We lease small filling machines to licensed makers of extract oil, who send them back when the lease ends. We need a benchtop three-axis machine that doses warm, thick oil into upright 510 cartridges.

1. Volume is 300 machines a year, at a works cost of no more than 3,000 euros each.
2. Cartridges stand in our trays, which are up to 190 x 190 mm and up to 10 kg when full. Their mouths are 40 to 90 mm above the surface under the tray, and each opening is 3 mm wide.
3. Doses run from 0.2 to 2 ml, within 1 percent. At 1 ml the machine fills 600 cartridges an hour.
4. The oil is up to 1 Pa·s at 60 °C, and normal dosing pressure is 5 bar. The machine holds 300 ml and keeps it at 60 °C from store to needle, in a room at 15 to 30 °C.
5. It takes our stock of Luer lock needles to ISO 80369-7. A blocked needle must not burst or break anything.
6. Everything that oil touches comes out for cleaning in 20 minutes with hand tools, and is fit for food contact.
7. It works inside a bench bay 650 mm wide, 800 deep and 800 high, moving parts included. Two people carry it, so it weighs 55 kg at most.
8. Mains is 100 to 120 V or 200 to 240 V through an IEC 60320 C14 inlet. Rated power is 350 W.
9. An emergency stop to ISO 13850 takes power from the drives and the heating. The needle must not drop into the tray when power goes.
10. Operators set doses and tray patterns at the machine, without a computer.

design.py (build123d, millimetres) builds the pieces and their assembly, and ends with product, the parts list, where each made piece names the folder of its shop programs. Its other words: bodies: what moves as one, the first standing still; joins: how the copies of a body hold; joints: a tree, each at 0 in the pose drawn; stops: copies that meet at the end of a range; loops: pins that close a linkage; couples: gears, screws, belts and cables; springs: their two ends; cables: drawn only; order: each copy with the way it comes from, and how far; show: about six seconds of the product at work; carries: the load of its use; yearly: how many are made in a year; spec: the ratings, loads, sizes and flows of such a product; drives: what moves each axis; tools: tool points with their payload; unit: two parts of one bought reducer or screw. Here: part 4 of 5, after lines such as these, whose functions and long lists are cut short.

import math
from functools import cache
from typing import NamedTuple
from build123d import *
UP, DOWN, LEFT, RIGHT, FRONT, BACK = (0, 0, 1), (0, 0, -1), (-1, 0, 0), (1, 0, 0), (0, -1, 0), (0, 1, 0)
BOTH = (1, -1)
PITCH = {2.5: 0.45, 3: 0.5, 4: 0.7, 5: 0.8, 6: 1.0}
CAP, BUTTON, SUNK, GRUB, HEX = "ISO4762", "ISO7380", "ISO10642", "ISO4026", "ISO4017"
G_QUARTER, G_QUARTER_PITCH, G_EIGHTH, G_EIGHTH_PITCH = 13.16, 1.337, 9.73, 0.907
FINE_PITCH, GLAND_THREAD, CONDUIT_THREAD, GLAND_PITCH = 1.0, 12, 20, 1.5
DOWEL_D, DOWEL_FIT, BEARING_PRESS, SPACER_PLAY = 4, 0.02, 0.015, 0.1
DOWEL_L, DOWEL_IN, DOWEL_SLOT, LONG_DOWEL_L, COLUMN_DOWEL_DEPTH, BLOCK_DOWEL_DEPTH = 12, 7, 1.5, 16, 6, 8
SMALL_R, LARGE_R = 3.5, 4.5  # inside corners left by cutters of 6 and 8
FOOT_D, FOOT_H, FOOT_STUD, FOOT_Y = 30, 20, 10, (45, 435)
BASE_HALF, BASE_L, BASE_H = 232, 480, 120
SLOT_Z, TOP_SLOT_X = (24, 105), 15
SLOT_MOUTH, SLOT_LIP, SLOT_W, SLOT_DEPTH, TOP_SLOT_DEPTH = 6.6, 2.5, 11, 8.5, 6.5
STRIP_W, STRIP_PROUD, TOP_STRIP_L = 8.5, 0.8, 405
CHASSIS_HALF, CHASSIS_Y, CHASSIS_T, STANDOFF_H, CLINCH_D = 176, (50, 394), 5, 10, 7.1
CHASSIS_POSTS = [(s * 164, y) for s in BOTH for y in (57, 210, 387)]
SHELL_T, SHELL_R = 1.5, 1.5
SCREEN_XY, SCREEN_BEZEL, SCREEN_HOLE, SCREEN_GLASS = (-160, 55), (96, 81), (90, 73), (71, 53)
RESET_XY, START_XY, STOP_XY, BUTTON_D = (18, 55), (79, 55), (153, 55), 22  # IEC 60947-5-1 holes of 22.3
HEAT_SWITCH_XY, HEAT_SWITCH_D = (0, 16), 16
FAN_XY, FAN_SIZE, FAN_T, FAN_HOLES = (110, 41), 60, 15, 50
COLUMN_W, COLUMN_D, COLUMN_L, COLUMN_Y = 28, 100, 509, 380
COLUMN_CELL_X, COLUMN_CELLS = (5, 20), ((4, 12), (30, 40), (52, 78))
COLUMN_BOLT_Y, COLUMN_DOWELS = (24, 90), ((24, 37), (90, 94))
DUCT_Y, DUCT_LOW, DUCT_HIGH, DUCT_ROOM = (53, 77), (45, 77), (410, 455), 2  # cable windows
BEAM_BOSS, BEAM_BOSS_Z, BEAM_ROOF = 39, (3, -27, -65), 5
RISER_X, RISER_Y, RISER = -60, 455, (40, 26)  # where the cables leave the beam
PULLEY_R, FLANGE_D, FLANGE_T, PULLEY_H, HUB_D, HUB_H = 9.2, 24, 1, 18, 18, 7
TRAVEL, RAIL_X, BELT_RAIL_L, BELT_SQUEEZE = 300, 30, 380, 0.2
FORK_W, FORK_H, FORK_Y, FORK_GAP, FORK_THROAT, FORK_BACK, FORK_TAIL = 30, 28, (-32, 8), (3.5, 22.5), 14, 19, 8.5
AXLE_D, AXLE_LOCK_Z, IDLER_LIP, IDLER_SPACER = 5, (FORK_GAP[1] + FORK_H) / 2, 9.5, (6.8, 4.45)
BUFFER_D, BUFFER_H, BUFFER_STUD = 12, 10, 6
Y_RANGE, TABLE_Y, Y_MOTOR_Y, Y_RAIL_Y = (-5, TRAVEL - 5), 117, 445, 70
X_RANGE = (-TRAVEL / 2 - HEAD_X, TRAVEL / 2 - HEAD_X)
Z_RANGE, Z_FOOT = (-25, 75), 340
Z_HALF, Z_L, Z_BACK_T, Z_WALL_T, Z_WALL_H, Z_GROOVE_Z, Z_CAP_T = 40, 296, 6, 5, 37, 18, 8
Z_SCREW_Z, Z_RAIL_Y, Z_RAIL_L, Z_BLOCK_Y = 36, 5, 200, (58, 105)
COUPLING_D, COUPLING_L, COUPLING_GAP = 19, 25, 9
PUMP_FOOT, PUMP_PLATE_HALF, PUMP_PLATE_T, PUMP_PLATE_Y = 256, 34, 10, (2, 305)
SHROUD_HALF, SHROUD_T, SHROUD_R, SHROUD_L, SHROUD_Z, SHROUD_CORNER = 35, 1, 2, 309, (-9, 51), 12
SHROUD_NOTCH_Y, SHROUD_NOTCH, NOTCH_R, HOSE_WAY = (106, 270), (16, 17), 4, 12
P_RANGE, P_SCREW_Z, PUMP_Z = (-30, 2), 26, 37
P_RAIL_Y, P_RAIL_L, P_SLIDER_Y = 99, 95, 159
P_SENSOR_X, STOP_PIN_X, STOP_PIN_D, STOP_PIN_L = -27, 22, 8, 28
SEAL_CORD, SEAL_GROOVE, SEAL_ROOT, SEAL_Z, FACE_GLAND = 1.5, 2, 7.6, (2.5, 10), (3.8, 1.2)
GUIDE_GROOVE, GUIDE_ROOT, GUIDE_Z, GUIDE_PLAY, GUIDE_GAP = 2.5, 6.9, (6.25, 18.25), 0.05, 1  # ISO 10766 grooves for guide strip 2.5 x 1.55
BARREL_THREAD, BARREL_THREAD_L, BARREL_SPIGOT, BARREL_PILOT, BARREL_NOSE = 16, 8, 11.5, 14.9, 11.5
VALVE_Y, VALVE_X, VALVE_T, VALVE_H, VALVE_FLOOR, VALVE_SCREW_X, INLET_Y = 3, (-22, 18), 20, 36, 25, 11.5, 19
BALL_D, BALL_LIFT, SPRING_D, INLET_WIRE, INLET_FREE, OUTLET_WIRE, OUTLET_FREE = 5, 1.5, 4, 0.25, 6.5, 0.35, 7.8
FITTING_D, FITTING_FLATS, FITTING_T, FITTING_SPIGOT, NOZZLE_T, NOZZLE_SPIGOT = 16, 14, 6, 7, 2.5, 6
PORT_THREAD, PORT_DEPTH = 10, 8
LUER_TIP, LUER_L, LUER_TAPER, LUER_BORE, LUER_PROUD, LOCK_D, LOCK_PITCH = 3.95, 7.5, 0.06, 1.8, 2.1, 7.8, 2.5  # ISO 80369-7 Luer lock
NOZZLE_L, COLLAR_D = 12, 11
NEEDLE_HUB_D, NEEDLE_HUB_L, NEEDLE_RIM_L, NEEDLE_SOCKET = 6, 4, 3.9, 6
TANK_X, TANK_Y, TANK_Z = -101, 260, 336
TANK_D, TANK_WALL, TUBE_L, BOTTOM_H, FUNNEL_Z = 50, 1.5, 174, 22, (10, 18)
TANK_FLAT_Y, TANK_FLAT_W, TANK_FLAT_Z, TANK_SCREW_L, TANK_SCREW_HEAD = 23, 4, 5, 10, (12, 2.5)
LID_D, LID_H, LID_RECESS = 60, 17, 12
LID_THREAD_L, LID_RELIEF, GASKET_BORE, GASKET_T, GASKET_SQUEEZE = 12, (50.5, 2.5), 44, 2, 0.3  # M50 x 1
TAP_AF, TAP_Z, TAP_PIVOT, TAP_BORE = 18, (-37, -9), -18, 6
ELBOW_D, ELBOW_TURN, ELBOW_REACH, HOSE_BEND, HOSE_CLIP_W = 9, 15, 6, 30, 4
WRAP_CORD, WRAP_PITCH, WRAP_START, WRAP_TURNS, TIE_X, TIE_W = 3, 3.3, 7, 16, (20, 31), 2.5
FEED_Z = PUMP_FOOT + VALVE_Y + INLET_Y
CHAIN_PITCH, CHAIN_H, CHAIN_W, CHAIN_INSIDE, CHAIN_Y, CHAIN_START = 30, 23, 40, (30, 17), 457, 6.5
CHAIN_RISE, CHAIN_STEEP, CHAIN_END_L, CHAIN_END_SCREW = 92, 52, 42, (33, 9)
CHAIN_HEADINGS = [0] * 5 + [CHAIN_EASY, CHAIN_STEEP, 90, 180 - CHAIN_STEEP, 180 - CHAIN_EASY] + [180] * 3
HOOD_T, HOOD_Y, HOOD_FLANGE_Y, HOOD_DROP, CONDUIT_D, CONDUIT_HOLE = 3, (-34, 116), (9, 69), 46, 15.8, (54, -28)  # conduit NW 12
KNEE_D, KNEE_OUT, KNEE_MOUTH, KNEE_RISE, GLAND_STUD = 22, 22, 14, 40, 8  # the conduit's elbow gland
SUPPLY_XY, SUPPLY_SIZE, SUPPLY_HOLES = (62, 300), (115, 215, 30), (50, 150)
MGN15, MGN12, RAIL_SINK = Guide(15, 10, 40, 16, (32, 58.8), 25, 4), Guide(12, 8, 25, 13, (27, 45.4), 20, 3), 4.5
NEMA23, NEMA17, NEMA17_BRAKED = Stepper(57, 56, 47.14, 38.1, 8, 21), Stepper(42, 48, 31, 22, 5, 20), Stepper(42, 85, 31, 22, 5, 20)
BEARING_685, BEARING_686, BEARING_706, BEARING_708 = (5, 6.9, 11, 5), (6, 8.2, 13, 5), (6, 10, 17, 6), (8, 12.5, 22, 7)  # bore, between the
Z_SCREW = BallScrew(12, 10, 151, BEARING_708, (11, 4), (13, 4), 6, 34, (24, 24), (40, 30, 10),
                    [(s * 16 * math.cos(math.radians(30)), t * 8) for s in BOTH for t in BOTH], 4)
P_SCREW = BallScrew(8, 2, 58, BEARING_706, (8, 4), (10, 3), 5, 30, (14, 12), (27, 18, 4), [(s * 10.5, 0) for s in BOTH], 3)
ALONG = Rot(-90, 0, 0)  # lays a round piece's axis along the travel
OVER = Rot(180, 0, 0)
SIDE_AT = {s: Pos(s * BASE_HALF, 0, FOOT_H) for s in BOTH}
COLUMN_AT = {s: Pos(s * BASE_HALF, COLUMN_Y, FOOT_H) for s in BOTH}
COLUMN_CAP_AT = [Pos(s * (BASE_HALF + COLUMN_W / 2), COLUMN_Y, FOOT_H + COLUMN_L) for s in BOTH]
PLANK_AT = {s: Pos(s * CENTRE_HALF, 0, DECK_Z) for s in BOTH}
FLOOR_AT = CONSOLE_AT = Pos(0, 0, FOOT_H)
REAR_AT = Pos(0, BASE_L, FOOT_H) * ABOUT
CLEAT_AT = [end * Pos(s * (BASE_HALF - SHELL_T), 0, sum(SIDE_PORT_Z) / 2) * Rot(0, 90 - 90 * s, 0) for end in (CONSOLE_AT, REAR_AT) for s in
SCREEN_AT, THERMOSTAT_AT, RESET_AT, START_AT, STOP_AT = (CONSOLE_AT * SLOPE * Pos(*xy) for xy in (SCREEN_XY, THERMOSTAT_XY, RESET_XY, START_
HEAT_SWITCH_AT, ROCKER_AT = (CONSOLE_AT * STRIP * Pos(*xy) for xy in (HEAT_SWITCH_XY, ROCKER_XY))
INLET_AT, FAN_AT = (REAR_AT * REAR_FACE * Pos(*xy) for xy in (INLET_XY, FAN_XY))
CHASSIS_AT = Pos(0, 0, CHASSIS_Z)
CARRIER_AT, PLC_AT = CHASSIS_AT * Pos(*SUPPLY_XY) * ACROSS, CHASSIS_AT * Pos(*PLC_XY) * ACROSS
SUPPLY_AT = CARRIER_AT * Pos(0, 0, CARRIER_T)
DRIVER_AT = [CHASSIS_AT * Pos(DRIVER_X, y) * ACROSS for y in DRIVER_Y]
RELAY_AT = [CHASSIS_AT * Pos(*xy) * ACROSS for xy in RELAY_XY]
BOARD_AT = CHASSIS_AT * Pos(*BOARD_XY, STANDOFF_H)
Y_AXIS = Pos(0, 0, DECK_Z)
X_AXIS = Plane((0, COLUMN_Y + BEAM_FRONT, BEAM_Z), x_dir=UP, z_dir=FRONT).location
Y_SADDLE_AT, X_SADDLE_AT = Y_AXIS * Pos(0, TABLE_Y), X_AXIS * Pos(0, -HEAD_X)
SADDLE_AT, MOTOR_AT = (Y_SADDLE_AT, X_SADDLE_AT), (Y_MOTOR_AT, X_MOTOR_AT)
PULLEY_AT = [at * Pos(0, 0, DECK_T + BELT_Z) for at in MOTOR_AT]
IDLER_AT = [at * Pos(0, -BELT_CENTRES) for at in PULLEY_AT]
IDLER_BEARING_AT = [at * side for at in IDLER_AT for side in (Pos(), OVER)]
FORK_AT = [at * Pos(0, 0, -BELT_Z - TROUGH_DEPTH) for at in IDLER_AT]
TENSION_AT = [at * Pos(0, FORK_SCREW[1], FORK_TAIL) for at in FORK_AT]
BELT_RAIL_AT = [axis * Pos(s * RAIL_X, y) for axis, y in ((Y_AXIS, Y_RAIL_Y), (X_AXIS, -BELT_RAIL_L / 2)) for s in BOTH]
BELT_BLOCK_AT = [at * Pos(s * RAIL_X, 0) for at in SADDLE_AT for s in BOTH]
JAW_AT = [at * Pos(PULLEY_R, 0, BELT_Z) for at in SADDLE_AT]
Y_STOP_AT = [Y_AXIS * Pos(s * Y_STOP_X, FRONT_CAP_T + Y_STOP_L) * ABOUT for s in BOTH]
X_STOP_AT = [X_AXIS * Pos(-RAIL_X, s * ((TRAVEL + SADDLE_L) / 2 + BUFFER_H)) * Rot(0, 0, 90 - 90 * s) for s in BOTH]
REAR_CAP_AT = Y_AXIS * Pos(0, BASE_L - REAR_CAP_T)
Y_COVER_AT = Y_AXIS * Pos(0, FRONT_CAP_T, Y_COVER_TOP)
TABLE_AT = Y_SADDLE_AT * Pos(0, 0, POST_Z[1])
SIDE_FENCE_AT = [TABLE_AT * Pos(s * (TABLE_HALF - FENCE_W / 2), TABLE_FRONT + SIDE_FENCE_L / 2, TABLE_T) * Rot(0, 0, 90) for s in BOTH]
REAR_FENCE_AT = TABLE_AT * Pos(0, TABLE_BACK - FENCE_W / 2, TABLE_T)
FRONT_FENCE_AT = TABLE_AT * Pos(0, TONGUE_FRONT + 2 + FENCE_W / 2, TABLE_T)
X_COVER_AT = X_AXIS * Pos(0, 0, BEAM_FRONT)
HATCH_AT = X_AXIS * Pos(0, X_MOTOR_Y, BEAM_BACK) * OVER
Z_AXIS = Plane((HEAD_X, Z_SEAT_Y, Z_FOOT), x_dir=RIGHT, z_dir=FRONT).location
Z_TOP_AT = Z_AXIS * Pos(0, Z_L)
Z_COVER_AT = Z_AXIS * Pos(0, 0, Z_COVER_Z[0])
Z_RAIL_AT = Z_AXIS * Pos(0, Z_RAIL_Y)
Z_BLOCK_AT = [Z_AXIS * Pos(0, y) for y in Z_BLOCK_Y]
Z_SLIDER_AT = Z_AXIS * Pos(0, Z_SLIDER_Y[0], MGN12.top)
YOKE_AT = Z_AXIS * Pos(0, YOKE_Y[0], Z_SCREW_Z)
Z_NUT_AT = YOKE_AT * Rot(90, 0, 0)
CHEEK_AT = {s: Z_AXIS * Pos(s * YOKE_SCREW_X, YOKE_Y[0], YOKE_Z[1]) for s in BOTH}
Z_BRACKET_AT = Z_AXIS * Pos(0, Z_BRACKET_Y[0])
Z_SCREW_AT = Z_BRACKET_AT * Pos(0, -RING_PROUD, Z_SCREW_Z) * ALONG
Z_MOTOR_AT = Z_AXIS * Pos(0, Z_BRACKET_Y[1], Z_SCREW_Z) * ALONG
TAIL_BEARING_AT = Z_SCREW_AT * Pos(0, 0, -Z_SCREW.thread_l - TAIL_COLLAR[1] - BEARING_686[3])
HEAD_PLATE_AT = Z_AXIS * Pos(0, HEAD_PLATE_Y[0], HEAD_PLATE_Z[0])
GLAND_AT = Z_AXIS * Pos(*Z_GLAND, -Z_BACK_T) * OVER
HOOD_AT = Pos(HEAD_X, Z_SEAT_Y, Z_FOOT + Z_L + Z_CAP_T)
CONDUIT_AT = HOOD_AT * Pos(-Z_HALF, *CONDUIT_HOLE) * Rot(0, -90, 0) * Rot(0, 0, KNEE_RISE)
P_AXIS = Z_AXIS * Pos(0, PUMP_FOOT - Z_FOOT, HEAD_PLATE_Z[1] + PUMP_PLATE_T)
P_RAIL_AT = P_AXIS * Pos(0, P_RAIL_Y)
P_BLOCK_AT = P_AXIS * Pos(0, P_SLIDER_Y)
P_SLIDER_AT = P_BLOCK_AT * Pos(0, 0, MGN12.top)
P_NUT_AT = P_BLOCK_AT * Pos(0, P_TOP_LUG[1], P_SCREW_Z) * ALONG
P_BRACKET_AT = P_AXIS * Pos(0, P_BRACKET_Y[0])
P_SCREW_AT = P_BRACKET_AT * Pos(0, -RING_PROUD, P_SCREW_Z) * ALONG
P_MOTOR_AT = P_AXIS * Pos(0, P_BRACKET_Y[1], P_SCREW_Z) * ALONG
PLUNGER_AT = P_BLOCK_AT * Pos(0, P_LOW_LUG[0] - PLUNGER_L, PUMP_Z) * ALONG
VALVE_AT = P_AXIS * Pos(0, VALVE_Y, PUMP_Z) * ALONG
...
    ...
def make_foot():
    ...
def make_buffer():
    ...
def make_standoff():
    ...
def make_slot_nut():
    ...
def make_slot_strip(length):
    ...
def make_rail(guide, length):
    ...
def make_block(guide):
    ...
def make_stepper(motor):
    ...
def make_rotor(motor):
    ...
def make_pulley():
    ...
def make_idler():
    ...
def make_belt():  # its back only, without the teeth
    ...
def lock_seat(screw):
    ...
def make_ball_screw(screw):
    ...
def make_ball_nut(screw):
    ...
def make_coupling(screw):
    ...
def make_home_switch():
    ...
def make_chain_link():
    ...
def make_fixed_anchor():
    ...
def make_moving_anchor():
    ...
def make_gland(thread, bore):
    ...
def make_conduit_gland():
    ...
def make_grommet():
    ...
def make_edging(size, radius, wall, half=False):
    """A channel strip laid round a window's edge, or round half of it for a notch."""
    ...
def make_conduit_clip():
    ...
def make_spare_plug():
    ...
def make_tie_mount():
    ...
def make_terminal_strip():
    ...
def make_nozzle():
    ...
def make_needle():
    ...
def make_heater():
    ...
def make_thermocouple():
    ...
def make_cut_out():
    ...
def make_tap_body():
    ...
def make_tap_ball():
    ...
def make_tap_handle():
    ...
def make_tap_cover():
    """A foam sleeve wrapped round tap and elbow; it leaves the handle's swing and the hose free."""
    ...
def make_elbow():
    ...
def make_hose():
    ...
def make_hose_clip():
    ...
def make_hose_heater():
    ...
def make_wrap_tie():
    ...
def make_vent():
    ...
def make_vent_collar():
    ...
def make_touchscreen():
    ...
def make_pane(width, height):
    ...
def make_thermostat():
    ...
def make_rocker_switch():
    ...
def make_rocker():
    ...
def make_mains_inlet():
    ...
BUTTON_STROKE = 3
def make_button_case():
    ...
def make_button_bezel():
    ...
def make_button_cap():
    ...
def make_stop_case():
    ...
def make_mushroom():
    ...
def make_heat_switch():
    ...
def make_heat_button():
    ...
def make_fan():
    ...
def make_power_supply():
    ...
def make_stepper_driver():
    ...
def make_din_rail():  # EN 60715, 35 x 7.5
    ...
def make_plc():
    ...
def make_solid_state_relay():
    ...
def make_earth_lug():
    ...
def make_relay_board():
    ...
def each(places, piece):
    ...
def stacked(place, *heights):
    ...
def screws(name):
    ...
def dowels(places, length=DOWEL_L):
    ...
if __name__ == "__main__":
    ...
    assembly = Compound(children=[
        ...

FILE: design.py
        PLANK_AT[-1] * make_left_plank(),  # Left plank-1
        FLOOR_AT * make_floor(),  # Floor-1
        CHASSIS_AT * make_chassis_plate(),  # Chassis plate-1
        CARRIER_AT * make_supply_carrier(),  # Supply carrier-1
        *each(CLEAT_AT, make_cleat()),  # Cleat
        CONSOLE_AT * make_console(),  # Console-1
        *each([CONSOLE_AT * Pos(s * (BASE_HALF - SHELL_T / 2), 0) for s in BOTH], make_console_cheek()),  # Console cheek
        REAR_AT * make_rear_cover(),  # Rear cover-1
        *each([REAR_AT * Pos(s * (BASE_HALF - SHELL_T / 2), 0) for s in BOTH], make_rear_cheek()),  # Rear cheek
        Y_AXIS * make_y_housing(),  # Y housing-1
        Y_COVER_AT * make_y_cover(),  # Y cover-1
        Y_AXIS * make_front_cap(),  # Front cap-1
        REAR_CAP_AT * make_rear_cap(),  # Rear cap-1
        Y_SADDLE_AT * make_y_saddle(),  # Y saddle-1
        TABLE_AT * make_table(),  # Table-1
        *each(SIDE_FENCE_AT, make_side_fence()),  # Side fence
        REAR_FENCE_AT * make_rear_fence(),  # Rear fence-1
        FRONT_FENCE_AT * make_front_fence(),  # Front fence-1
        *each(JAW_AT, make_belt_clamp()),  # Belt clamp
        *each(JAW_AT, make_clamp_plate()),  # Clamp plate
        *each(FORK_AT, make_idler_fork()),  # Idler fork
        *each(TENSION_AT, make_tension_block()),  # Tension block
        *each([at * Pos(0, 0, BEARING_685[3]) for at in IDLER_BEARING_AT], make_idler_spacer()),  # Idler spacer
        *each(Y_STOP_AT, make_y_stop_bar()),  # Y stop bar
        *each(X_STOP_AT, make_x_stop_block()),  # X stop block
        *each(FLAG_AT, make_home_flag()),  # Home flag
        COLUMN_AT[1] * make_right_column(),  # Right column-1
        COLUMN_AT[-1] * make_left_column(),  # Left column-1
        *each(COLUMN_CAP_AT, make_column_cap()),  # Column cap
        X_AXIS * make_beam(),  # Beam-1
        X_COVER_AT * make_x_cover(),  # X cover-1
        HATCH_AT * make_motor_hatch(),  # Motor hatch-1
        X_SADDLE_AT * make_x_saddle(),  # X saddle-1
        Z_AXIS * make_z_housing(),  # Z housing-1
        Z_AXIS * make_lower_cap(),  # Lower cap-1
        Z_TOP_AT * make_upper_cap(),  # Upper cap-1
        Z_COVER_AT * make_z_cover(),  # Z cover-1
        Z_SLIDER_AT * make_z_slider(),  # Z slider-1
        YOKE_AT * make_z_yoke(),  # Z yoke-1
        CHEEK_AT[1] * make_right_cheek(),  # Right cheek-1
        CHEEK_AT[-1] * make_left_cheek(),  # Left cheek-1
        Z_BRACKET_AT * make_z_bracket(),  # Z bracket-1
        Z_SCREW_AT * make_z_retainer(),  # Z retainer-1
        Z_SCREW_AT * Pos(0, 0, 2 * Z_SCREW.bearing[3]) * make_z_spacer(),  # Z spacer-1
        HEAD_PLATE_AT * make_head_plate(),  # Head plate-1
        HOOD_AT * make_chain_bracket(),  # Chain bracket-1
        P_AXIS * make_pump_plate(),  # Pump plate-1
        P_BRACKET_AT * make_pump_bracket(),  # Pump bracket-1
        P_SCREW_AT * make_pump_retainer(),  # Pump retainer-1
        P_SCREW_AT * Pos(0, 0, 2 * P_SCREW.bearing[3]) * make_pump_spacer(),  # Pump spacer-1
        P_SLIDER_AT * make_pump_slider(),  # Pump slider-1
        PLUNGER_AT * make_plunger(),  # Plunger-1
        BARREL_AT * make_barrel(),  # Barrel-1
        VALVE_AT * make_valve_body(),  # Valve body-1
        INLET_SEAT_AT * make_inlet_seat(),  # Inlet seat-1
        *each(CAGE_AT, make_valve_cage()),  # Valve cage
        INLET_BALL_AT * Pos(0, 0, ball_sprung(INLET_WIRE)) * make_valve_spring(),  # Valve spring-1
        OUTLET_BALL_AT * Pos(0, 0, ball_sprung(OUTLET_WIRE)) * make_outlet_spring(),  # Outlet spring-1
        HEAT_BLOCK_AT * make_heat_block(),  # Heat block-1
        P_AXIS * make_nozzle_block(),  # Nozzle block-1
        P_AXIS * make_pump_pad(),  # Pump pad-1
        P_AXIS * make_shroud(),  # Shroud-1
        TANK_BRACKET_AT * make_tank_bracket(),  # Tank bracket-1
        TANK_PAD_AT * make_tank_pad(),  # Tank pad-1
        TANK_AT * make_tank_sleeve(),  # Tank sleeve-1
        JACKET_FLOOR_AT * make_jacket(),  # Jacket-1
        JACKET_TOP_AT * make_jacket_top(),  # Jacket top-1
        JACKET_FLOOR_AT * make_jacket_floor(),  # Jacket floor-1
        TANK_AT * Pos(0, 0, BOTTOM_H) * make_tank_tube(),  # Tank tube-1
        TANK_AT * make_tank_bottom(),  # Tank bottom-1
        LID_AT * make_tank_lid(),  # Tank lid-1
        BOARD_AT * make_relay_board(),  # Relay board-1
        *each(FEET.seats, make_foot()),  # Foot
        *each(BUFFERS.seats, make_buffer()),  # Buffer
        *each(STANDOFFS.seats, make_standoff()),  # Standoff
        *each([FLOOR_AT * Pos(*xy) for xy in CHASSIS_POSTS], make_ring(4, CLINCH_D, STANDOFF_H)),  # Chassis post
        *each([COLUMN_AT[s] * Pos(-s * SLOT_LIP, y, z) * Rot(0, 0, 90 - 90 * s) for s in BOTH for y in COLUMN_BOLT_Y for z in SLOT_Z], make_slot_nut()),  # Slot nut
        *each([SIDE_AT[s] * Pos(0, 0, z) * Rot(0, 90 * s, 0) for s in BOTH for z in SLOT_Z], make_slot_strip(COLUMN_Y)),  # Side strip
        *each([SIDE_AT[s] * Pos(-s * TOP_SLOT_X, 0, BASE_H) for s in BOTH], make_slot_strip(TOP_STRIP_L)),  # Top strip
        *dowels(TABLE_DOWELS + HEAD_DOWELS + PUMP_DOWELS + MOUNT_DOWELS),  # Dowel
        *dowels(COLUMN_PINS),  # Column dowel
        *dowels(BEAM_DOWELS),  # Beam dowel
        *dowels(BRACKET_DOWELS + [at * Pos(0, 0, DOWEL_IN - PUMP_PLATE_T) for at in RAIL_DOWELS]),  # Pump dowel
        *dowels(BLOCK_DOWELS, LONG_DOWEL_L),  # Heat block dowel
        *each([at * Pos(0, 0, -PUMP_PLATE_T) for at in STOP_PINS], make_pin(STOP_PIN_D, STOP_PIN_L)),  # Stop pin
        *each(FORK_AT, make_pin(AXLE_D, FORK_H)),  # Idler axle
        *each(BELT_RAIL_AT, make_rail(MGN15, BELT_RAIL_L)),  # Rail
        *each(BELT_BLOCK_AT, make_block(MGN15)),  # Rail block
        Z_RAIL_AT * make_rail(MGN12, Z_RAIL_L),  # Z rail-1
        P_RAIL_AT * make_rail(MGN12, P_RAIL_L),  # Pump rail-1
        *each([*Z_BLOCK_AT, P_BLOCK_AT], make_block(MGN12)),  # Small rail block
        *each(MOTOR_AT, make_stepper(NEMA23)),  # Belt motor
        *each(MOTOR_AT, make_rotor(NEMA23)),  # Belt motor rotor
        Z_MOTOR_AT * OVER * make_stepper(NEMA17_BRAKED),  # Z motor-1
        Z_MOTOR_AT * OVER * make_rotor(NEMA17_BRAKED),  # Z motor rotor-1
        P_MOTOR_AT * OVER * make_stepper(NEMA17),  # Pump motor-1
        P_MOTOR_AT * OVER * make_rotor(NEMA17),  # Pump motor rotor-1
        *each(PULLEY_AT, make_pulley()),  # Pulley
        *each(IDLER_AT, make_idler()),  # Idler
        *each(PULLEY_AT, make_belt()),  # Belt
        *each(IDLER_BEARING_AT, make_inner_ring(BEARING_685)),  # Idler bearing inner
        *each(IDLER_BEARING_AT, make_outer_ring(BEARING_685)),  # Idler bearing outer
        *each(stacked(Z_SCREW_AT, 0, BEARING_708[3]), make_inner_ring(BEARING_708)),  # Thrust bearing inner
        *each(stacked(Z_SCREW_AT, 0, BEARING_708[3]), make_outer_ring(BEARING_708)),  # Thrust bearing outer
        TAIL_BEARING_AT * make_inner_ring(BEARING_686),  # Screw bearing inner-1
        TAIL_BEARING_AT * make_outer_ring(BEARING_686),  # Screw bearing outer-1
        *each(stacked(P_SCREW_AT, 0, BEARING_706[3]), make_inner_ring(BEARING_706)),  # Pump bearing inner
        *each(stacked(P_SCREW_AT, 0, BEARING_706[3]), make_outer_ring(BEARING_706)),  # Pump bearing outer
        Z_SCREW_AT * make_ball_screw(Z_SCREW),  # Z ball screw-1
        Z_NUT_AT * make_ball_nut(Z_SCREW),  # Z ball nut-1
        Z_SCREW_AT * Pos(0, 0, lock_seat(Z_SCREW)) * make_nut(Z_SCREW.bearing[0], *Z_SCREW.lock_nut),  # Z lock nut-1
        Z_MOTOR_AT * Pos(0, 0, -COUPLING_GAP) * make_coupling(Z_SCREW),  # Z coupling-1
        P_SCREW_AT * make_ball_screw(P_SCREW),  # Pump ball screw-1
        P_NUT_AT * make_ball_nut(P_SCREW),  # Pump ball nut-1
        P_SCREW_AT * Pos(0, 0, lock_seat(P_SCREW)) * make_nut(P_SCREW.bearing[0], *P_SCREW.lock_nut),  # Pump lock nut-1
        P_MOTOR_AT * Pos(0, 0, 1 - COUPLING_GAP) * make_coupling(P_SCREW),  # Pump coupling-1
        *each(SENSOR_AT, make_home_switch()),  # Home switch
        *each(LINK_AT, make_chain_link()),  # Chain link
        LINK_AT[0] * make_fixed_anchor(),  # Fixed anchor-1
        CHAIN_END_AT * make_moving_anchor(),  # Moving anchor-1
        GLAND_AT * make_gland(GLAND_THREAD, 8),  # Cable gland-1
        CONDUIT_AT * make_conduit_gland(),  # Conduit gland-1
        CONDUIT_AT * Pos(0, 0, -HOOD_T) * OVER * make_nut(CONDUIT_THREAD, 24, 4),  # Conduit nut-1
        *each(GROMMET_AT, make_grommet()),  # Grommet
        *each(DUCT_AT, make_edging((span(DUCT_LOW), span(DUCT_Y)), LARGE_R, COLUMN_CELL_X[0])),  # Duct grommet
        RISER_AT * make_edging(RISER, LARGE_R, BEAM_ROOF),  # Riser grommet-1
        *each(NOTCH_AT, make_edging((2 * SHROUD_NOTCH[1], SHROUD_NOTCH[0]), NOTCH_R, SHROUD_T, half=True)),  # Shroud grommet
        CLIP_AT * make_conduit_clip(),  # Conduit clip-1
        SPARE_PLUG_AT * make_spare_plug(),  # Spare plug-1
        HOOD_AT * Pos(Z_HALF, 20, -16) * make_tie_mount(),  # Tie mount-1
        *each(TERMINAL_AT, make_terminal_strip()),  # Terminal strip
        *each(stacked(PLUNGER_AT * Pos(0, 0, -GUIDE_GROOVE / 2), *GUIDE_Z), make_guide_ring()),  # Guide ring
        *each(stacked(PLUNGER_AT, *SEAL_Z), make_o_ring(7.5)),  # Plunger seal
        VALVE_AT * Pos(0, 0, VALVE_FLOOR + FACE_GLAND[1] / 2) * make_o_ring(BARREL_NOSE),  # Barrel seal-1
        *each([at * Pos(0, 0, -FACE_GLAND[1] / 2) for at in (INLET_SEAT_AT, NOZZLE_AT)], make_o_ring(PORT_THREAD + 0.5)),  # Port seal
        *each([INLET_BALL_AT, OUTLET_BALL_AT], Sphere(BALL_D / 2)),  # Valve ball
        NOZZLE_AT * make_nozzle(),  # Nozzle-1
        NEEDLE_AT * make_needle(),  # Needle-1
        *each(HEATER_AT, make_heater()),  # Heater
        *each(PROBES.seats, make_thermocouple()),  # Thermocouple
        *each(CUT_OUTS.seats, make_cut_out()),  # Thermal cutout
        TAP_AT * make_tap_body(),  # Tap body-1
        TAP_AT * make_tap_ball(),  # Tap ball-1
        TAP_AT * make_tap_handle(),  # Tap handle-1
        TAP_AT * make_tap_cover(),  # Tap cover-1
        ELBOW_AT * make_elbow(),  # Elbow-1
        ELBOW_AT * make_hose(),  # Feed hose-1
        *each([HOSE_AT * Pos(0, 0, ELBOW_REACH + 1), INLET_SEAT_AT * Pos(0, 0, FITTING_T + 1.2)], make_hose_clip()),  # Hose clip
        ELBOW_AT * make_hose_heater(),  # Hose heater-1
        *each(stacked(HOSE_AT, *TIE_X), make_wrap_tie()),  # Wrap tie
        TANK_AT * Pos(0, TANK_FLAT_Y + TANK_SCREW_L, TANK_FLAT_Z) * ALONG * make_tank_screw(),  # Tank screw-1
        LID_AT * Pos(0, 0, LID_RECESS - GASKET_T) * make_ring(GASKET_BORE, LID_RELIEF[0], GASKET_T),  # Lid gasket-1
        LID_AT * Pos(0, 0, LID_H) * make_vent(),  # Vent-1
        LID_AT * Pos(0, 0, LID_H) * make_vent_collar(),  # Vent collar-1
        SCREEN_AT * make_touchscreen(),  # Touchscreen-1
        SCREEN_AT * Pos(0, 0, 2.5) * make_pane(*SCREEN_GLASS),  # Screen glass-1
        THERMOSTAT_AT * make_thermostat(),  # Thermostat-1
        *each([RESET_AT, START_AT], make_button_case()),  # Button case
        *each([RESET_AT, START_AT], make_button_bezel()),  # Button bezel
        RESET_AT * make_button_cap(),  # Reset button-1
        START_AT * make_button_cap(),  # Start button-1
        STOP_AT * make_stop_case(),  # Emergency stop case-1
        STOP_AT * make_mushroom(),  # Emergency stop button-1
        *each([at * Pos(0, 0, -SHELL_T) * OVER for at in (RESET_AT, START_AT, STOP_AT)], make_nut(BUTTON_D, 27, 4)),  # Button nut
        HEAT_SWITCH_AT * make_heat_switch(),  # Heating switch-1
        HEAT_SWITCH_AT * make_heat_button(),  # Heating button-1
        HEAT_SWITCH_AT * Pos(0, 0, -SHELL_T) * OVER * make_nut(HEAT_SWITCH_D, 19, 3),  # Heating switch nut-1
        ROCKER_AT * make_rocker_switch(),  # Power switch-1
        ROCKER_AT * make_rocker(),  # Power rocker-1
        INLET_AT * make_mains_inlet(),  # Mains inlet-1
        FAN_AT * make_fan(),  # Fan-1
        SUPPLY_AT * make_power_supply(),  # Power supply-1

        *each(DRIVER_AT, make_stepper_driver()),  # Stepper driver
        PLC_AT * make_din_rail(),  # DIN rail-1
        PLC_AT * make_plc(),  # PLC-1
        *each(RELAY_AT, make_solid_state_relay()),  # Solid state relay
        *each(EARTH_AT, make_pin(EARTH_D, EARTH_L)),  # Earth stud
        *each(EARTH_LUG_AT, make_earth_lug()),  # Earth lug
        *each([at * Pos(0, 0, LUG_T) for at in EARTH_LUG_AT], make_locking_nut()),  # Earth nut
        *screws("Frame screw"),  # Frame screw
        *screws("Deck screw"),  # Deck screw
        *screws("Plank screw"),  # Plank screw
        *screws("Floor screw"),  # Floor screw
        *screws("Cleat screw"),  # Cleat screw
        *screws("Shell screw"),  # Shell screw
        *screws("Column bolt"),  # Column bolt
        *screws("Beam bolt"),  # Beam bolt
        *screws("Column cap screw"),  # Column cap screw
        *screws("X cover screw"),  # X cover screw
        *screws("Hatch screw"),  # Hatch screw
        *screws("Rail screw"),  # Rail screw
        *screws("Saddle screw"),  # Saddle screw
        *screws("Belt motor screw"),  # Belt motor screw
        *screws("Pulley set screw"),  # Pulley set screw
        *screws("Fork screw"),  # Fork screw
        *screws("Tension bolt"),  # Tension bolt
        *screws("Axle set screw"),  # Axle set screw
        *screws("Clamp plate screw"),  # Clamp plate screw
        *screws("Belt clamp screw"),  # Belt clamp screw
        *screws("Stop screw"),  # Stop screw
        *screws("Flag screw"),  # Flag screw
        *screws("Sensor screw"),  # Sensor screw
        *screws("Front cap screw"),  # Front cap screw
        *screws("Y cover screw"),  # Y cover screw
        *screws("Rear cap screw"),  # Rear cap screw
        *screws("Table screw"),  # Table screw
        *screws("Fence screw"),  # Fence screw
        *screws("Front fence screw"),  # Front fence screw
        *screws("Z housing screw"),  # Z housing screw
        *screws("Z rail screw"),  # Z rail screw
        *screws("Z slider screw"),  # Z slider screw
        *screws("Yoke screw"),  # Yoke screw
        *screws("Z nut screw"),  # Z nut screw
        *screws("Z bracket screw"),  # Z bracket screw
        *screws("Retainer screw"),  # Retainer screw
        *screws("Motor screw"),  # Motor screw
        *screws("Lower cap screw"),  # Lower cap screw
        *screws("Upper cap screw"),  # Upper cap screw
        *screws("Z cover screw"),  # Z cover screw
        *screws("Head plate screw"),  # Head plate screw
        *screws("Chain bracket screw"),  # Chain bracket screw
        *screws("Fixed anchor screw"),  # Fixed anchor screw
        *screws("Moving anchor screw"),  # Moving anchor screw
        *screws("Terminal screw"),  # Terminal screw
        *screws("Conduit clip screw"),  # Conduit clip screw
        *screws("Pump plate screw"),  # Pump plate screw
        *screws("Pump rail screw"),  # Pump rail screw
        *screws("Pump slider screw"),  # Pump slider screw
        *screws("Pump nut screw"),  # Pump nut screw
        *screws("Pump bracket screw"),  # Pump bracket screw
        *screws("Heat block screw"),  # Heat block screw
        *screws("Valve body screw"),  # Valve body screw
        *screws("Nozzle block screw"),  # Nozzle block screw
        *screws("Heater set screw"),  # Heater set screw
        *screws("Shroud screw"),  # Shroud screw
        *screws("Tank bracket screw"),  # Tank bracket screw
        *screws("Sleeve screw"),  # Sleeve screw
        *screws("Jacket screw"),  # Jacket screw
        *screws("Chassis screw"),  # Chassis screw
        *screws("Supply screw"),  # Supply screw
        *screws("Carrier screw"),  # Carrier screw
        *screws("Driver screw"),  # Driver screw
        *screws("Relay screw"),  # Relay screw
        *screws("DIN rail screw"),  # DIN rail screw
        *screws("Board screw"),  # Board screw
        *screws("Fan screw"),  # Fan screw
    ])


def named(piece, *numbers):
    return [f"{piece}-{k}" for k in numbers or [1]]


def run(piece, first, last):
    return named(piece, *range(first, last + 1))


def ones(*pieces):
    return [f"{piece}-1" for piece in pieces]


def all_of(*names):
    return [copy for name in names for copy in run(name, 1, len(SCREWS[name].seats))]


def share(name, k, parts=2):
    """The k-th of the equal parts of a set of screws."""
    count = len(SCREWS[name].seats) // parts
    return run(name, (k - 1) * count + 1, k * count)


def point(place, *offset):
    return [round(v, 3) for v in (place * Pos(*offset)).position]


def way(place, direction=UP):
    return [round(v, 6) for v in (place * Pos(*direction)).position - place.position]


def thread(male, d, pitch, start, end):
    return {"male": male, "d": d, "pitch": pitch, "from": list(start), "to": list(end)}


def stud(d, length, pitch=None):
    return [thread(True, d, pitch or PITCH[d], (0, 0, 0), (0, 0, -length))]


def sockets(d, points, depth, pitch=None):
    return [thread(False, d, pitch or PITCH[d], p, (p[0], p[1], p[2] + depth)) for p in points]


def made(material, finish, *names, **more):
    return {name: {"folder": name.lower().replace(" ", "_"), "material": material, "finish": finish, **more} for name in names}


def bought(name, material, finish, grams=None, threads=None, **more):
    return {"bought": name, "material": material, "finish": finish, **({"grams": grams} if grams else {}), **({"threads": threads} if threads else {}), **more}


PROFILE, PLATE, SHEET = "aluminium 6063-T6", "aluminium 6061-T6", "aluminium 5052-H32"
STAINLESS, WETTED, HARD = "stainless steel 304", "stainless steel 316", "bearing steel 100Cr6"
SILVER, BLACK, PLASTIC = "#e4e4e2 anodised aluminium", "#161618 anodised aluminium", "black plastic"
BELT_MOTOR = "stepper motor NEMA 23, 57 x 56, 1.2 N m, 2.8 A"
Z_MOTOR = "stepper motor NEMA 17, 42 x 60, 0.7 N m, 3 A, 1.4 mH, with 24 V power-off brake 0.4 N m"
PUMP_MOTOR = "stepper motor NEMA 17, 42 x 48, 0.5 N m, 1.7 A"
Z_UNIT, PUMP_UNIT = "ball screw 1210, 12 mm, lead 10 mm, with flanged nut", "ball screw 0802, 8 mm, lead 2 mm, with flanged nut"
CHAIN, TAP, VENT = "drag chain 17 x 30, pitch 30, R46, with end brackets", "mini ball valve R1/4 x Rp1/8, stainless", "push-in fitting G1/8 x 4"
SCREEN, THERMOSTAT = "touchscreen HMI 3.5 inch, 24 V 3 W", "panel temperature controller 24 V 1 W, type K input"
PUSH, MUSHROOM = "push button 22 mm, spring return, 24 V 3 A", "emergency stop button 22 mm, twist release, 2 NC, 24 V 3 A"
LATCHING, ROCKER = "latching push switch 16 mm, 2 poles, 24 V 3 A", "rocker switch KCD4, 2 poles, 250 V 16 A"

PIECES = {
    **made(PROFILE, SILVER, "Right side", "Left side", "Right plank", "Left plank", "Y housing", "Y cover", "Y saddle", "Right column", "Left column",
           "Beam", "X cover", "X saddle", "Z housing", "Z cover"),
    **made(PROFILE, "aluminium", "Tank sleeve"),
    **made(PLATE, SILVER, "Table", "Side fence", "Rear fence", "Front fence", "Right cheek", "Left cheek", "Head plate", "Pump plate", "Nozzle block", "Tank bracket"),
    **made(PLATE, "aluminium", "Cross member", "Cleat", "Belt clamp", "Idler fork", "Tension block", "Y stop bar", "X stop block", "Z slider", "Z yoke", "Z bracket",
           "Pump bracket", "Pump slider", "Heat block"),
    **made(PLATE, BLACK, "Rear cap", "Lower cap", "Upper cap"),
    **made(SHEET, BLACK, "Front cap", "Column cap"),
    **made(SHEET, SILVER, "Motor hatch"),
    **made("steel DC01", "#dedbd7 paint", "Console", "Console cheek", "Rear cover", "Rear cheek"),
    **made("structural steel S355", "black paint", "Chain bracket"),
    **made("galvanised steel DX51D", "zinc steel", "Floor"),
    **made(SHEET, "aluminium", "Chassis plate", "Supply carrier"),
    **made(STAINLESS, "#b3aa9c brushed stainless steel", "Shroud", "Jacket", "Jacket top", "Jacket floor"),
    **made(STAINLESS, "stainless steel", "Home flag", "Clamp plate", "Z retainer", "Pump retainer", "Tank bottom", "Valve spring", "Outlet spring"),
    **made(STAINLESS, "stainless steel", "Tank tube", threads=[thread(True, TANK_D, FINE_PITCH, (0, 0, TUBE_L), (0, 0, TUBE_L - LID_THREAD_L))]),
    **made(STAINLESS, "stainless steel", "Tank lid", threads=sockets(TANK_D, [(0, 0, 0)], LID_RECESS - LID_RELIEF[1], FINE_PITCH)),
    **made("stainless steel 303", "stainless steel", "Idler spacer", "Z spacer", "Pump spacer"),
    **made(WETTED, "stainless steel", "Plunger", "Valve cage"),
    **made(WETTED, "stainless steel", "Barrel", threads=stud(BARREL_THREAD, BARREL_THREAD_L, FINE_PITCH)),
    **made(WETTED, "stainless steel", "Inlet seat", threads=stud(PORT_THREAD, FITTING_SPIGOT, FINE_PITCH)),
    **made(WETTED, "stainless steel", "Valve body", threads=[
        *sockets(BARREL_THREAD, [(0, 0, VALVE_H)], -PORT_DEPTH, FINE_PITCH), *sockets(PORT_THREAD, [(0, 0, 0)], PORT_DEPTH, FINE_PITCH),
        thread(False, PORT_THREAD, FINE_PITCH, (VALVE_X[0], 0, INLET_Y), (VALVE_X[0] + PORT_DEPTH, 0, INLET_Y))]),
    **made("phenolic laminate", "brown plastic", "Pump pad", "Tank pad"),
    **made("FR4", "green plastic", "Relay board"),
    **{name: {"bought": f"{s.kind} M{s.size}x{s.length}", "finish": "blackened steel" if s.kind == GRUB else "stainless steel"} for name, s in SCREWS.items()},
    **{name: {"bought": f"ISO2338 {DOWEL_D}x{DOWEL_L}"} for name in ("Dowel", "Column dowel", "Beam dowel", "Pump dowel")},
    "Heat block dowel": {"bought": f"ISO2338 {DOWEL_D}x{LONG_DOWEL_L}"},
    "Stop pin": bought(f"hardened dowel pin ISO 8734 {STOP_PIN_D} x {STOP_PIN_L}", HARD, "steel"),
    "Idler axle": {"bought": f"ISO2338 {AXLE_D}x{FORK_H}"},
    "Idler bearing inner": {"bought": "BEARING 685"},
    "Idler bearing outer": {"bought": "BEARING 685"},
    "Screw bearing inner": {"bought": "BEARING 686"},
    "Screw bearing outer": {"bought": "BEARING 686"},
    "Thrust bearing inner": bought("angular contact ball bearing 708A, 8 x 22 x 7", HARD, "steel"),
    "Thrust bearing outer": bought("angular contact ball bearing 708A, 8 x 22 x 7", HARD, "steel"),
    "Pump bearing inner": bought("angular contact ball bearing 706A, 6 x 17 x 6", HARD, "steel"),
    "Pump bearing outer": bought("angular contact ball bearing 706A, 6 x 17 x 6", HARD, "steel"),
    "Z lock nut": {"bought": "ISO4035 M8x1"},
    "Pump lock nut": {"bought": "ISO4035 M6x0.75"},
    "Guide ring": bought("split guide ring 10 x 6.9 x 2.5, food grade", "PTFE", "white plastic", flexible=True),
    "Tank screw": bought(f"knurled thumb screw DIN 653 M3 x {TANK_SCREW_L}", STAINLESS, "stainless steel", None, stud(3, TANK_SCREW_L)),
    "Lid gasket": bought("flat gasket 44 x 50.5 x 2, food grade", "rubber FKM", "black rubber"),
    "Chassis post": {"bought": f"STANDOFF M4x{STANDOFF_H}"},
    "Earth nut": {"bought": "ISO10511 M4"},
    "Earth stud": {"bought": "STUD M4x12"},
    "Earth lug": bought("ring terminal M4, 1.5 mm2", "copper", "steel"),
    "Plunger seal": bought("ORING 7.5x1.5", "rubber FKM", "black rubber"),
    "Barrel seal": bought("ORING 11.5x1.5", "rubber FKM", "black rubber"),
    "Port seal": bought("ORING 10.5x1.5", "rubber FKM", "black rubber"),
    "Valve ball": bought(f"BALL {BALL_D}", WETTED, "stainless steel"),
    "Foot": bought("rubber machine foot 30 x 20 with M6 steel stud", "rubber", "black rubber", 20, stud(6, FOOT_STUD)),
    "Buffer": bought(f"polyurethane buffer {BUFFER_D} x {BUFFER_H}, 90 Shore A, with M3 steel stud", "TPU", "black rubber", 2, stud(3, BUFFER_STUD)),
    "Standoff": bought("hexagon standoff M3 x 10, male and female", "brass C360", "brass", None, stud(3, STANDOFFS.length) + sockets(3, [(0, 0, STANDOFF_H)], -7)),
    "Slot nut": bought("slot nut M6, 20 long", "mild steel S235", "zinc steel", None, [thread(False, 6, 1, (0, 0, 0), (-5, 0, 0))]),
    "Side strip": bought("slot cover strip, slot 6, 380 long", "PVC", "#58b8f5 plastic", flexible=True),
    "Top strip": bought("slot cover strip, slot 6, 405 long", "PVC", "#58b8f5 plastic", flexible=True),
    "Rail": bought("profile rail MGN15, 380 long", HARD, "steel", 400),
    "Z rail": bought("profile rail MGN12, 200 long", HARD, "steel", 130),
    "Pump rail": bought("profile rail MGN12, 95 long", HARD, "steel", 62),
    "Rail block": bought("linear guide block MGN15H", HARD, "steel", 92, sockets(3, grid(MGN15.holes, MGN15.holes, MGN15.top), -4)),
    "Small rail block": bought("linear guide block MGN12H", HARD, "steel", 54, sockets(3, grid(MGN12.holes, MGN12.holes, MGN12.top), -4)),
    "Belt motor": bought(BELT_MOTOR, "steel", "black paint", 540),
    "Belt motor rotor": bought(BELT_MOTOR, "steel", "steel", 200),
    "Z motor": bought(Z_MOTOR, "steel", "black paint", 560, sockets(3, grid(NEMA17.holes, NEMA17.holes, 0), -5)),
    "Z motor rotor": bought(Z_MOTOR, "steel", "steel", 110),
    "Pump motor": bought(PUMP_MOTOR, "steel", "black paint", 280, sockets(3, grid(NEMA17.holes, NEMA17.holes, 0), -5)),
    "Pump motor rotor": bought(PUMP_MOTOR, "steel", "steel", 90),
    "Pulley": bought("timing pulley HTD 3M, 20 teeth, 15 wide, bore 8", PLATE, "aluminium", None,
                     [thread(False, 4, 0.7, (HUB_D / 2, 0, -(PULLEY_H + HUB_H) / 2), (NEMA23.shaft / 2, 0, -(PULLEY_H + HUB_H) / 2))]),
    "Idler": bought("toothed idler pulley HTD 3M, 20 teeth, 15 wide, bored for two 685 bearings", PLATE, "aluminium"),
    "Belt": bought("toothed belt HTD 846-3M-15, 3 mm pitch, 15 mm wide", "rubber CR", "black rubber"),
    "Z ball screw": bought(Z_UNIT, HARD, "steel", None, [thread(True, 8, 1, (0, 0, lock_seat(Z_SCREW) - 2), (0, 0, lock_seat(Z_SCREW) + Z_SCREW.lock_nut[1]))]),
    "Z ball nut": bought(Z_UNIT, HARD, "steel"),
    "Pump ball screw": bought(PUMP_UNIT, HARD, "steel", None, [thread(True, 6, 0.75, (0, 0, lock_seat(P_SCREW) - 2), (0, 0, lock_seat(P_SCREW) + P_SCREW.lock_nut[1]))]),
    "Pump ball nut": bought(PUMP_UNIT, HARD, "steel"),
    "Z coupling": bought("disc coupling with clamp hubs 19 x 25, bores 5 and 6", PLATE, "aluminium"),
    "Pump coupling": bought("disc coupling with clamp hubs 19 x 25, bores 5 and 5", PLATE, "aluminium"),
    "Home switch": bought("slotted optical home switch EE-SX674, 24 V", "PBT-GF30", PLASTIC),
    **{name: bought(CHAIN, "PA6-GF30", PLASTIC) for name in ("Chain link", "Fixed anchor", "Moving anchor")},
    "Cable gland": bought("cable gland M12 x 1.5 for cables to 8 mm", "PA6", "grey plastic", None, stud(GLAND_THREAD, GLAND_STUD, GLAND_PITCH)),
    "Conduit gland": bought("elbow conduit gland M20 x 1.5, NW 12", "PA6", PLASTIC, None, stud(CONDUIT_THREAD, GLAND_STUD, GLAND_PITCH)),
    "Conduit nut": bought("gland lock nut M20 x 1.5", "PA6", PLASTIC, None, sockets(CONDUIT_THREAD, [(0, 0, 0)], 4, GLAND_PITCH)),
    "Spare plug": bought("circular cable plug GX12, 4 pins", "zinc", "chrome", 10),
    "Grommet": bought("sleeve grommet for a hole of 6.6", "rubber EPDM", "black rubber"),
    **{name: bought(f"edge grommet strip for a wall of {wall}, cut to length", "rubber EPDM", "black rubber")
       for name, wall in (("Duct grommet", COLUMN_CELL_X[0]), ("Riser grommet", BEAM_ROOF), ("Shroud grommet", SHROUD_T))},
    "Conduit clip": bought("cable clamp for corrugated conduit NW 12", "PA6", PLASTIC),
    "Tie mount": bought("self-adhesive cable tie mount", "PA6", "white plastic"),
    "Terminal strip": bought("pluggable double-level terminal block, 24 ways, 8 A", "PA6", "green plastic"),
    "Nozzle": bought("male Luer lock adapter M10 x 1, stainless, for 150 bar", WETTED, "stainless steel", None,
                     stud(PORT_THREAD, NOZZLE_SPIGOT, FINE_PITCH) + sockets(LOCK_D, [(0, 0, NOZZLE_L - LUER_PROUD)], LUER_PROUD - LUER_L, LOCK_PITCH)),
    "Needle": bought("all-metal dispensing needle 16 gauge with threaded Luer lock hub", STAINLESS, "stainless steel", None,
                     [thread(True, LOCK_D, LOCK_PITCH, (0, 0, NEEDLE_RIM_L - NEEDLE_SOCKET), (0, 0, -NEEDLE_SOCKET))]),
    "Heater": bought("cartridge heater 6 x 30, 24 V 40 W", STAINLESS, "stainless steel"),
    "Thermocouple": bought("screw-in thermocouple type K, M4", STAINLESS, "stainless steel", None, stud(4, PROBES.length)),
    "Thermal cutout": bought("thermal cut-out KSD301 with manual reset, 140 C, 10 A, M4 stud", "bakelite", PLASTIC, 5, stud(4, CUT_OUTS.length)),
    # The taper threads of tap and elbow seal in PTFE tape at any angle; they are drawn parallel
    "Tap body": bought(TAP, WETTED, "stainless steel", None, [thread(True, G_QUARTER, G_QUARTER_PITCH, (0, 0, -3 - TAP_PIVOT), (0, 0, 8 - TAP_PIVOT)),
                                                              *sockets(G_EIGHTH, [(0, 0, TAP_Z[0] - TAP_PIVOT)], 9, G_EIGHTH_PITCH)]),
    "Tap ball": bought(TAP, WETTED, "stainless steel"),
    "Tap handle": bought(TAP, "PA6-GF30", "#24357f plastic"),
    "Tap cover": bought("silicone foam sleeve, wall 6, 64 long, cut out for handle and hose, with hook-and-loop seam", "silicone", "grey rubber", 10, flexible=True),
    "Elbow": bought("hose elbow R1/8 x 6, stainless", WETTED, "stainless steel", None,
                    [thread(True, G_EIGHTH, G_EIGHTH_PITCH, (0, 0, TANK_Z + TAP_Z[0] - FEED_Z - 3), (0, 0, TANK_Z + TAP_Z[0] - FEED_Z + 7))]),
    "Feed hose": bought("silicone hose 6 x 10, food grade", "silicone", "#8f3a28 rubber"),
    "Hose clip": bought("spring band hose clip 10, stainless", "stainless spring steel 301", "stainless steel"),
    "Wrap tie": bought("cable tie 2.5, heat-stabilised", "PA6", "#d9cdb8 plastic"),
    "Hose heater": bought("silicone heating cord 3 mm, 24 V 5 W, self-limiting", "silicone", "#a5402a rubber"),
    "Vent": bought(VENT, STAINLESS, "chrome", None, stud(G_EIGHTH, 5, G_EIGHTH_PITCH)),
    "Vent collar": bought(VENT, "acetal (POM)", PLASTIC),
    "Touchscreen": bought(SCREEN, "ABS", "#45474b plastic", 170),
    "Screen glass": bought(SCREEN, "glass", "#5d6062 plastic"),
    "Thermostat": bought(THERMOSTAT, "ABS", "#26232a plastic", 50),
    "Button case": bought(PUSH, "PA6", PLASTIC),
    "Button bezel": bought(PUSH, PLATE, "aluminium"),
    "Reset button": bought(PUSH, "PC", "#8c1424 plastic"),
    "Start button": bought(PUSH, "PC", "#06703f plastic"),
    "Emergency stop case": bought(MUSHROOM, "PA6", "#f2b50c plastic"),
    "Emergency stop button": bought(MUSHROOM, "PC", "#d0283c plastic"),
    "Button nut": bought("panel nut M22 x 1", "PA6", PLASTIC, None, sockets(BUTTON_D, [(0, 0, 0)], 4, 1)),
    "Heating switch": bought(LATCHING, "PA6", PLASTIC),
    "Heating button": bought(LATCHING, "PC", "#c21f38 plastic"),
    "Heating switch nut": bought("panel nut M16 x 1", "brass C360", "chrome", None, sockets(HEAT_SWITCH_D, [(0, 0, 0)], 3, 1)),
    "Power switch": bought(ROCKER, "PA6 V0", PLASTIC),
    "Power rocker": bought(ROCKER, "PC V0", "#70121f plastic"),
    "Mains inlet": bought("mains inlet IEC C14 with filter, 250 V 10 A, and slow fuse 8 A", "PA6 V0", PLASTIC, 55),
    "Fan": bought("fan 60 x 15, 24 V 2 W, with M4 inserts", "PBT-GF30", PLASTIC, 40, sockets(4, grid(FAN_HOLES, FAN_HOLES, -SHELL_T), -FAN_T)),
    "Power supply": bought("enclosed power supply LRS-350-24, 115/230 V to 24 V 14.6 A", SHEET, "aluminium", 760, sockets(4, grid(*SUPPLY_HOLES, 0), 6)),
    "Stepper driver": bought("stepper driver DM542T with alarm and brake outputs, 24 V 4.2 A", "ABS V0", PLASTIC, 230),
    "DIN rail": bought("DIN rail 35 x 7.5, 150 long", "galvanised steel DX51D", "zinc steel"),
    "PLC": bought("PLC controller 24 V 6 W, 4 pulse outputs, thermocouple input, RS-485", "ABS V0", "light grey plastic", 450),
    "Solid state relay": bought("solid-state relay DC, 60 V 10 A", "PBT-GF30 V0", PLASTIC, 100),
}
for case, size in (("Button case", BUTTON_D), ("Emergency stop case", BUTTON_D), ("Heating switch", HEAT_SWITCH_D)):
    PIECES[case]["threads"] = stud(size, 14, 1)

LINKS = [f"chain link {k + 1}" for k in range(len(LINK_AT))]
BODIES = {
    "frame": [],
    "table": [*ones("Y saddle", "Belt clamp", "Clamp plate", "Home flag", "Table", "Rear fence", "Front fence"),
              *share("Saddle screw", 1), *share("Clamp plate screw", 1), *all_of("Table screw", "Fence screw", "Front fence screw"),
              *(copy for piece in ("Rail block", "Belt clamp screw", "Flag screw", "Side fence", "Dowel") for copy in named(piece, 1, 2))],
    "carriage": [*ones("X saddle", "Z housing", "Lower cap", "Upper cap", "Z cover", "Z rail", "Z bracket", "Z retainer", "Z motor", "Screw bearing outer", "Chain bracket",
                       "Moving anchor", "Cable gland", "Conduit gland", "Conduit nut", "Spare plug", "Tie mount", "Terminal strip"),
                 "Belt clamp-2", "Clamp plate-2", "Home flag-2", "Home switch-3", *named("Dowel", 7, 8), *named("Sensor screw", 5, 6), *named("Buffer", 7, 8), *named("Thrust bearing outer", 1, 2),
                 *(copy for piece in ("Rail block", "Belt clamp screw", "Flag screw") for copy in named(piece, 3, 4)),
                 *share("Saddle screw", 2), *share("Clamp plate screw", 2), *share("Retainer screw", 1), *share("Motor screw", 1), *share("Terminal screw", 1),
                 *all_of("Z housing screw", "Z rail screw", "Z bracket screw", "Lower cap screw", "Upper cap screw", "Z cover screw", "Chain bracket screw", "Moving anchor screw")],
    "head": [*ones("Z slider", "Z yoke", "Z ball nut", "Right cheek", "Left cheek", "Head plate", "Pump plate", "Pump rail", "Pump bracket", "Pump retainer", "Pump motor", "Barrel",
                   "Barrel seal", "Valve body", "Inlet seat", "Nozzle", "Needle", "Heat block", "Nozzle block", "Pump pad", "Shroud", "Tank bracket", "Tank pad", "Tank sleeve",
                   "Jacket", "Jacket top", "Jacket floor", "Tank tube", "Tank bottom", "Tap body", "Tap cover", "Elbow", "Feed hose", "Hose heater", "Conduit clip",
                   "Valve spring", "Outlet spring", "Tank screw"),
             *(copy for piece in ("Small rail block", "Stop pin", "Port seal", "Valve cage", "Thermocouple", "Thermal cutout", "Hose clip", "Wrap tie", "Shroud grommet",
                                  "Heat block dowel") for copy in named(piece, 1, 2)),
             "Home flag-3", "Home switch-4", "Terminal strip-2", *named("Flag screw", 5, 6), *named("Sensor screw", 7, 8), *run("Dowel", 3, 6), *run("Pump dowel", 1, 4), *named("Pump bearing outer", 1, 2),
             *run("Heater", 1, 3), *named("Standoff", 7, 8), *share("Retainer screw", 2), *share("Motor screw", 2), *share("Terminal screw", 2),
             *all_of("Z slider screw", "Yoke screw", "Z nut screw", "Head plate screw", "Pump plate screw", "Pump rail screw", "Pump bracket screw", "Heat block screw", "Valve body screw",
                     "Nozzle block screw", "Heater set screw", "Shroud screw", "Tank bracket screw", "Sleeve screw", "Jacket screw", "Conduit clip screw")],
    "plunger": [*ones("Pump slider", "Pump ball nut", "Plunger"), "Small rail block-3", "Home flag-4", *named("Flag screw", 7, 8), *named("Plunger seal", 1, 2),
                *named("Guide ring", 1, 2), *all_of("Pump slider screw", "Pump nut screw")],
    **{f"{axis} rotor": [f"Belt motor rotor-{k}", f"Pulley-{k}", f"Pulley set screw-{k}"] for k, axis in ((1, "y"), (2, "x"))},
    **{f"{axis} idler": [f"Idler-{k}", *named("Idler bearing outer", 2 * k - 1, 2 * k)] for k, axis in ((1, "y"), (2, "x"))},
    "z rotor": [*ones("Z motor rotor", "Z coupling", "Z ball screw", "Z spacer", "Z lock nut", "Screw bearing inner"), *named("Thrust bearing inner", 1, 2)],
    "pump rotor": [*ones("Pump motor rotor", "Pump coupling", "Pump ball screw", "Pump spacer", "Pump lock nut"), *named("Pump bearing inner", 1, 2)],
    "inlet ball": ["Valve ball-1"],
    "outlet ball": ["Valve ball-2"],
    "tap": ones("Tap ball", "Tap handle"),
    "lid": ones("Tank lid", "Lid gasket", "Vent", "Vent collar"),
    **{name.lower(): ones(name) for name in ("Reset button", "Start button", "Emergency stop button", "Heating button")},
    **{body: [f"Chain link-{k + 1}"] for k, body in enumerate(LINKS)},
}
BUTTONS = (("Reset button", RESET_AT, "Button case-1"), ("Start button", START_AT, "Button case-2"),
           ("Emergency stop button", STOP_AT, "Emergency stop case-1"), ("Heating button", HEAT_SWITCH_AT, "Heating switch-1"))


def joint(name, kind, on, moves, place, direction=UP, limits=None, **more):
    return {"name": name, "type": kind, "on": on, "moves": moves, "at": point(place), "axis": way(place, direction), **({"range": list(limits)} if limits else {}), **more}


def chain_bend(k, x=0.0):
    """The angle at link k's first pin with the carriage at x: the loop rolls on by half the carriage's way."""
    def heading(n):
        n = min(max(n - x / 2 / CHAIN_PITCH, 0), len(CHAIN_HEADINGS) - 1.001)
        return CHAIN_HEADINGS[int(n)] + (CHAIN_HEADINGS[int(n) + 1] - CHAIN_HEADINGS[int(n)]) * (n % 1)
    return heading(k) - heading(k - 1)


def carriage_to(x):
    """The two pins in the middle of the loop are left to close the chain."""
    middle = CHAIN_HEADINGS.index(90)
    return {"x": x, **{LINKS[k]: round(chain_bend(k, x) - chain_bend(k), 2) for k in range(len(LINKS)) if k not in (middle, middle + 1)}}


JOINTS = [
    joint("y", "slide", "frame", "table", Y_SADDLE_AT, BACK, Y_RANGE),
    joint("x", "slide", "frame", "carriage", X_SADDLE_AT, FRONT, X_RANGE),
    joint("z", "slide", "carriage", "head", Z_BLOCK_AT[0], BACK, Z_RANGE),
    joint("pump", "slide", "head", "plunger", P_BLOCK_AT, BACK, P_RANGE),
    *(joint(f"{axis} {wheel}", "hinge", "frame", f"{axis} {wheel}", places[k]) for k, axis in enumerate("yx") for wheel, places in (("rotor", PULLEY_AT), ("idler", IDLER_AT))),
    joint("z rotor", "hinge", "carriage", "z rotor", Z_SCREW_AT),
    joint("pump rotor", "hinge", "head", "pump rotor", P_SCREW_AT),
    joint("inlet valve", "slide", "head", "inlet ball", INLET_BALL_AT, UP, (0, BALL_LIFT), holds_by="load"),
    joint("outlet valve", "slide", "head", "outlet ball", OUTLET_BALL_AT, UP, (0, BALL_LIFT), holds_by="load"),
    joint("tap", "hinge", "head", "tap", TAP_AT, FRONT, (0, 90), holds_by=ones("Tap body", "Tap ball")),
    joint("lid", "screw", "head", "lid", LID_AT, UP, (0, 360 * LID_RECESS), pitch=FINE_PITCH, comes_out=True),
    # Reset and start spring back, the other two latch inside their cases, and the mushroom is freed by a twist
    *(joint(name.lower(), "slide", "frame", name.lower(), at, DOWN, (0, BUTTON_STROKE), holds_by=[case, f"{name}-1"]) for name, at, case in BUTTONS),
    # The chain's own stops, at straight and at its least radius, aren't drawn
    *(joint(link, "hinge", ["frame", *LINKS][k], link, LINK_AT[k], FRONT, [round(end - chain_bend(k), 2) for end in (0, CHAIN_STEEP)], limp=True) for k, link in enumerate(LINKS)),
]
STOPS = [("y", Y_RANGE[0], "Y saddle-1", "Buffer-1"), ("y", Y_RANGE[1], "Y saddle-1", "Buffer-5"),
         ("x", X_RANGE[0], "X saddle-1", "Buffer-3"), ("x", X_RANGE[1], "X saddle-1", "Buffer-4"),
         ("z", Z_RANGE[0], "Z slider-1", "Buffer-7"), ("z", Z_RANGE[1], "Z yoke-1", "Buffer-8"),
         ("pump", P_RANGE[0], "Pump slider-1", "Stop pin-1"), ("pump", P_RANGE[1], "Pump slider-1", "Stop pin-2"),
         ("inlet valve", 0, "Valve ball-1", "Inlet seat-1"), ("outlet valve", 0, "Valve ball-2", "Valve body-1"),
         ("inlet valve", BALL_LIFT, "Valve ball-1", "Valve cage-1"), ("outlet valve", BALL_LIFT, "Valve ball-2", "Valve cage-2"),
         *(("tap", end, "Tap handle-1", "Tap body-1") for end in (0, 90)),
         *((name.lower(), end, f"{name}-1", case) for name, _, case in BUTTONS for end in (0, BUTTON_STROKE))]

JOINS = [
    *([f"{cheek}-{k}", shell, "weld"] for cheek, shell in (("Console cheek", "Console-1"), ("Rear cheek", "Rear cover-1")) for k in (1, 2)),  # TIG, ground flush
    ["Jacket top-1", "Jacket-1", "weld"], ["Jacket floor-1", "Jacket-1", "weld"],  # TIG, ground flush
    ["Tank bottom-1", "Tank tube-1", "weld"],  # orbital TIG, purged with argon inside
    *([f"Side strip-{k}", "Right side-1" if k < 3 else "Left side-1", "snap"] for k in range(1, 5)),
    ["Top strip-1", "Right side-1", "snap"], ["Top strip-2", "Left side-1", "snap"],
    *([f"Column dowel-{k}", "Right side-1" if k < 3 else "Left side-1", "press"] for k in range(1, 5)),
    *([f"Dowel-{k + 1}", piece, "press"] for k, piece in enumerate(ones("Y saddle", "Y saddle", "Right cheek", "Left cheek", "Head plate", "Head plate", "X saddle", "X saddle"))),
    *([dowel, "Beam-1", "press"] for dowel in run("Beam dowel", 1, 4)),
    *([dowel, "Pump plate-1", "press"] for dowel in run("Pump dowel", 1, 4) + named("Heat block dowel", 1, 2)),
    *([f"Stop pin-{k}", "Pump plate-1", "press"] for k in (1, 2)),
    *([f"Idler bearing outer-{k}", f"Idler-{(k + 1) // 2}", "press"] for k in range(1, 5)),
    ["Screw bearing inner-1", "Z ball screw-1", "press"],  # by a sleeve on the inner ring, with the bare screw standing on the anvil
    *([f"{axis} coupling-1", f"{axis} {shaft}-1", "clamp"] for axis in ("Z", "Pump") for shaft in ("motor rotor", "ball screw")),
    *([f"Earth stud-{k + 1}", sheet, "press"] for k, sheet in enumerate(ones("Floor", "Floor", "Rear cover", "Floor", "Console"))),
    *([post, "Floor-1", "press"] for post in run("Chassis post", 1, len(CHASSIS_POSTS))),
    ["Needle-1", "Nozzle-1", "press"],  # the Luer tapers, which the lock's thread wedges together
    ["Feed hose-1", "Elbow-1", "press"], ["Feed hose-1", "Inlet seat-1", "press"],  # stretched over the barbs
    ["Hose heater-1", "Feed hose-1", "tie"],
    ["Tap cover-1", "Tap body-1", "clamp"],  # its seam draws it on to the hexagon's corners
    *([f"Hose clip-{k}", "Feed hose-1", "clamp"] for k in (1, 2)),
    *([f"Wrap tie-{k}", "Hose heater-1", "clamp"] for k in (1, 2)),
    *([unit, "Console-1", "snap"] for unit in ones("Touchscreen", "Thermostat", "Power switch")),
    ["Mains inlet-1", "Rear cover-1", "snap"], ["PLC-1", "DIN rail-1", "snap"],
    ["Tie mount-1", "Chain bracket-1", "glue"],
    *([f"Shroud grommet-{k}", "Shroud-1", "glue"] for k in (1, 2)),  # the strip's adhesive lining
]


def put(copies, direction=None, travel=0, **more):
    return {"put": [copies] if isinstance(copies, str) else copies, **({"from": list(direction), "travel": travel} if direction else {}), **more}


def group(name, steps):
    return {"group": name, "steps": steps}


def drive(name, *numbers):
    """Steps that drive a set of screws, or some of them, each along its own axis."""
    ways = {}
    for k in numbers or range(1, len(SCREWS[name].seats) + 1):
        ways.setdefault(tuple(way(SCREWS[name].seats[k - 1])), []).append(f"{name}-{k}")
    return [put(copies, direction, SCREWS[name].length + SCREWS[name].sink + 1) for direction, copies in ways.items()]


def batch(k, count):
    return range((k - 1) * count + 1, k * count + 1)
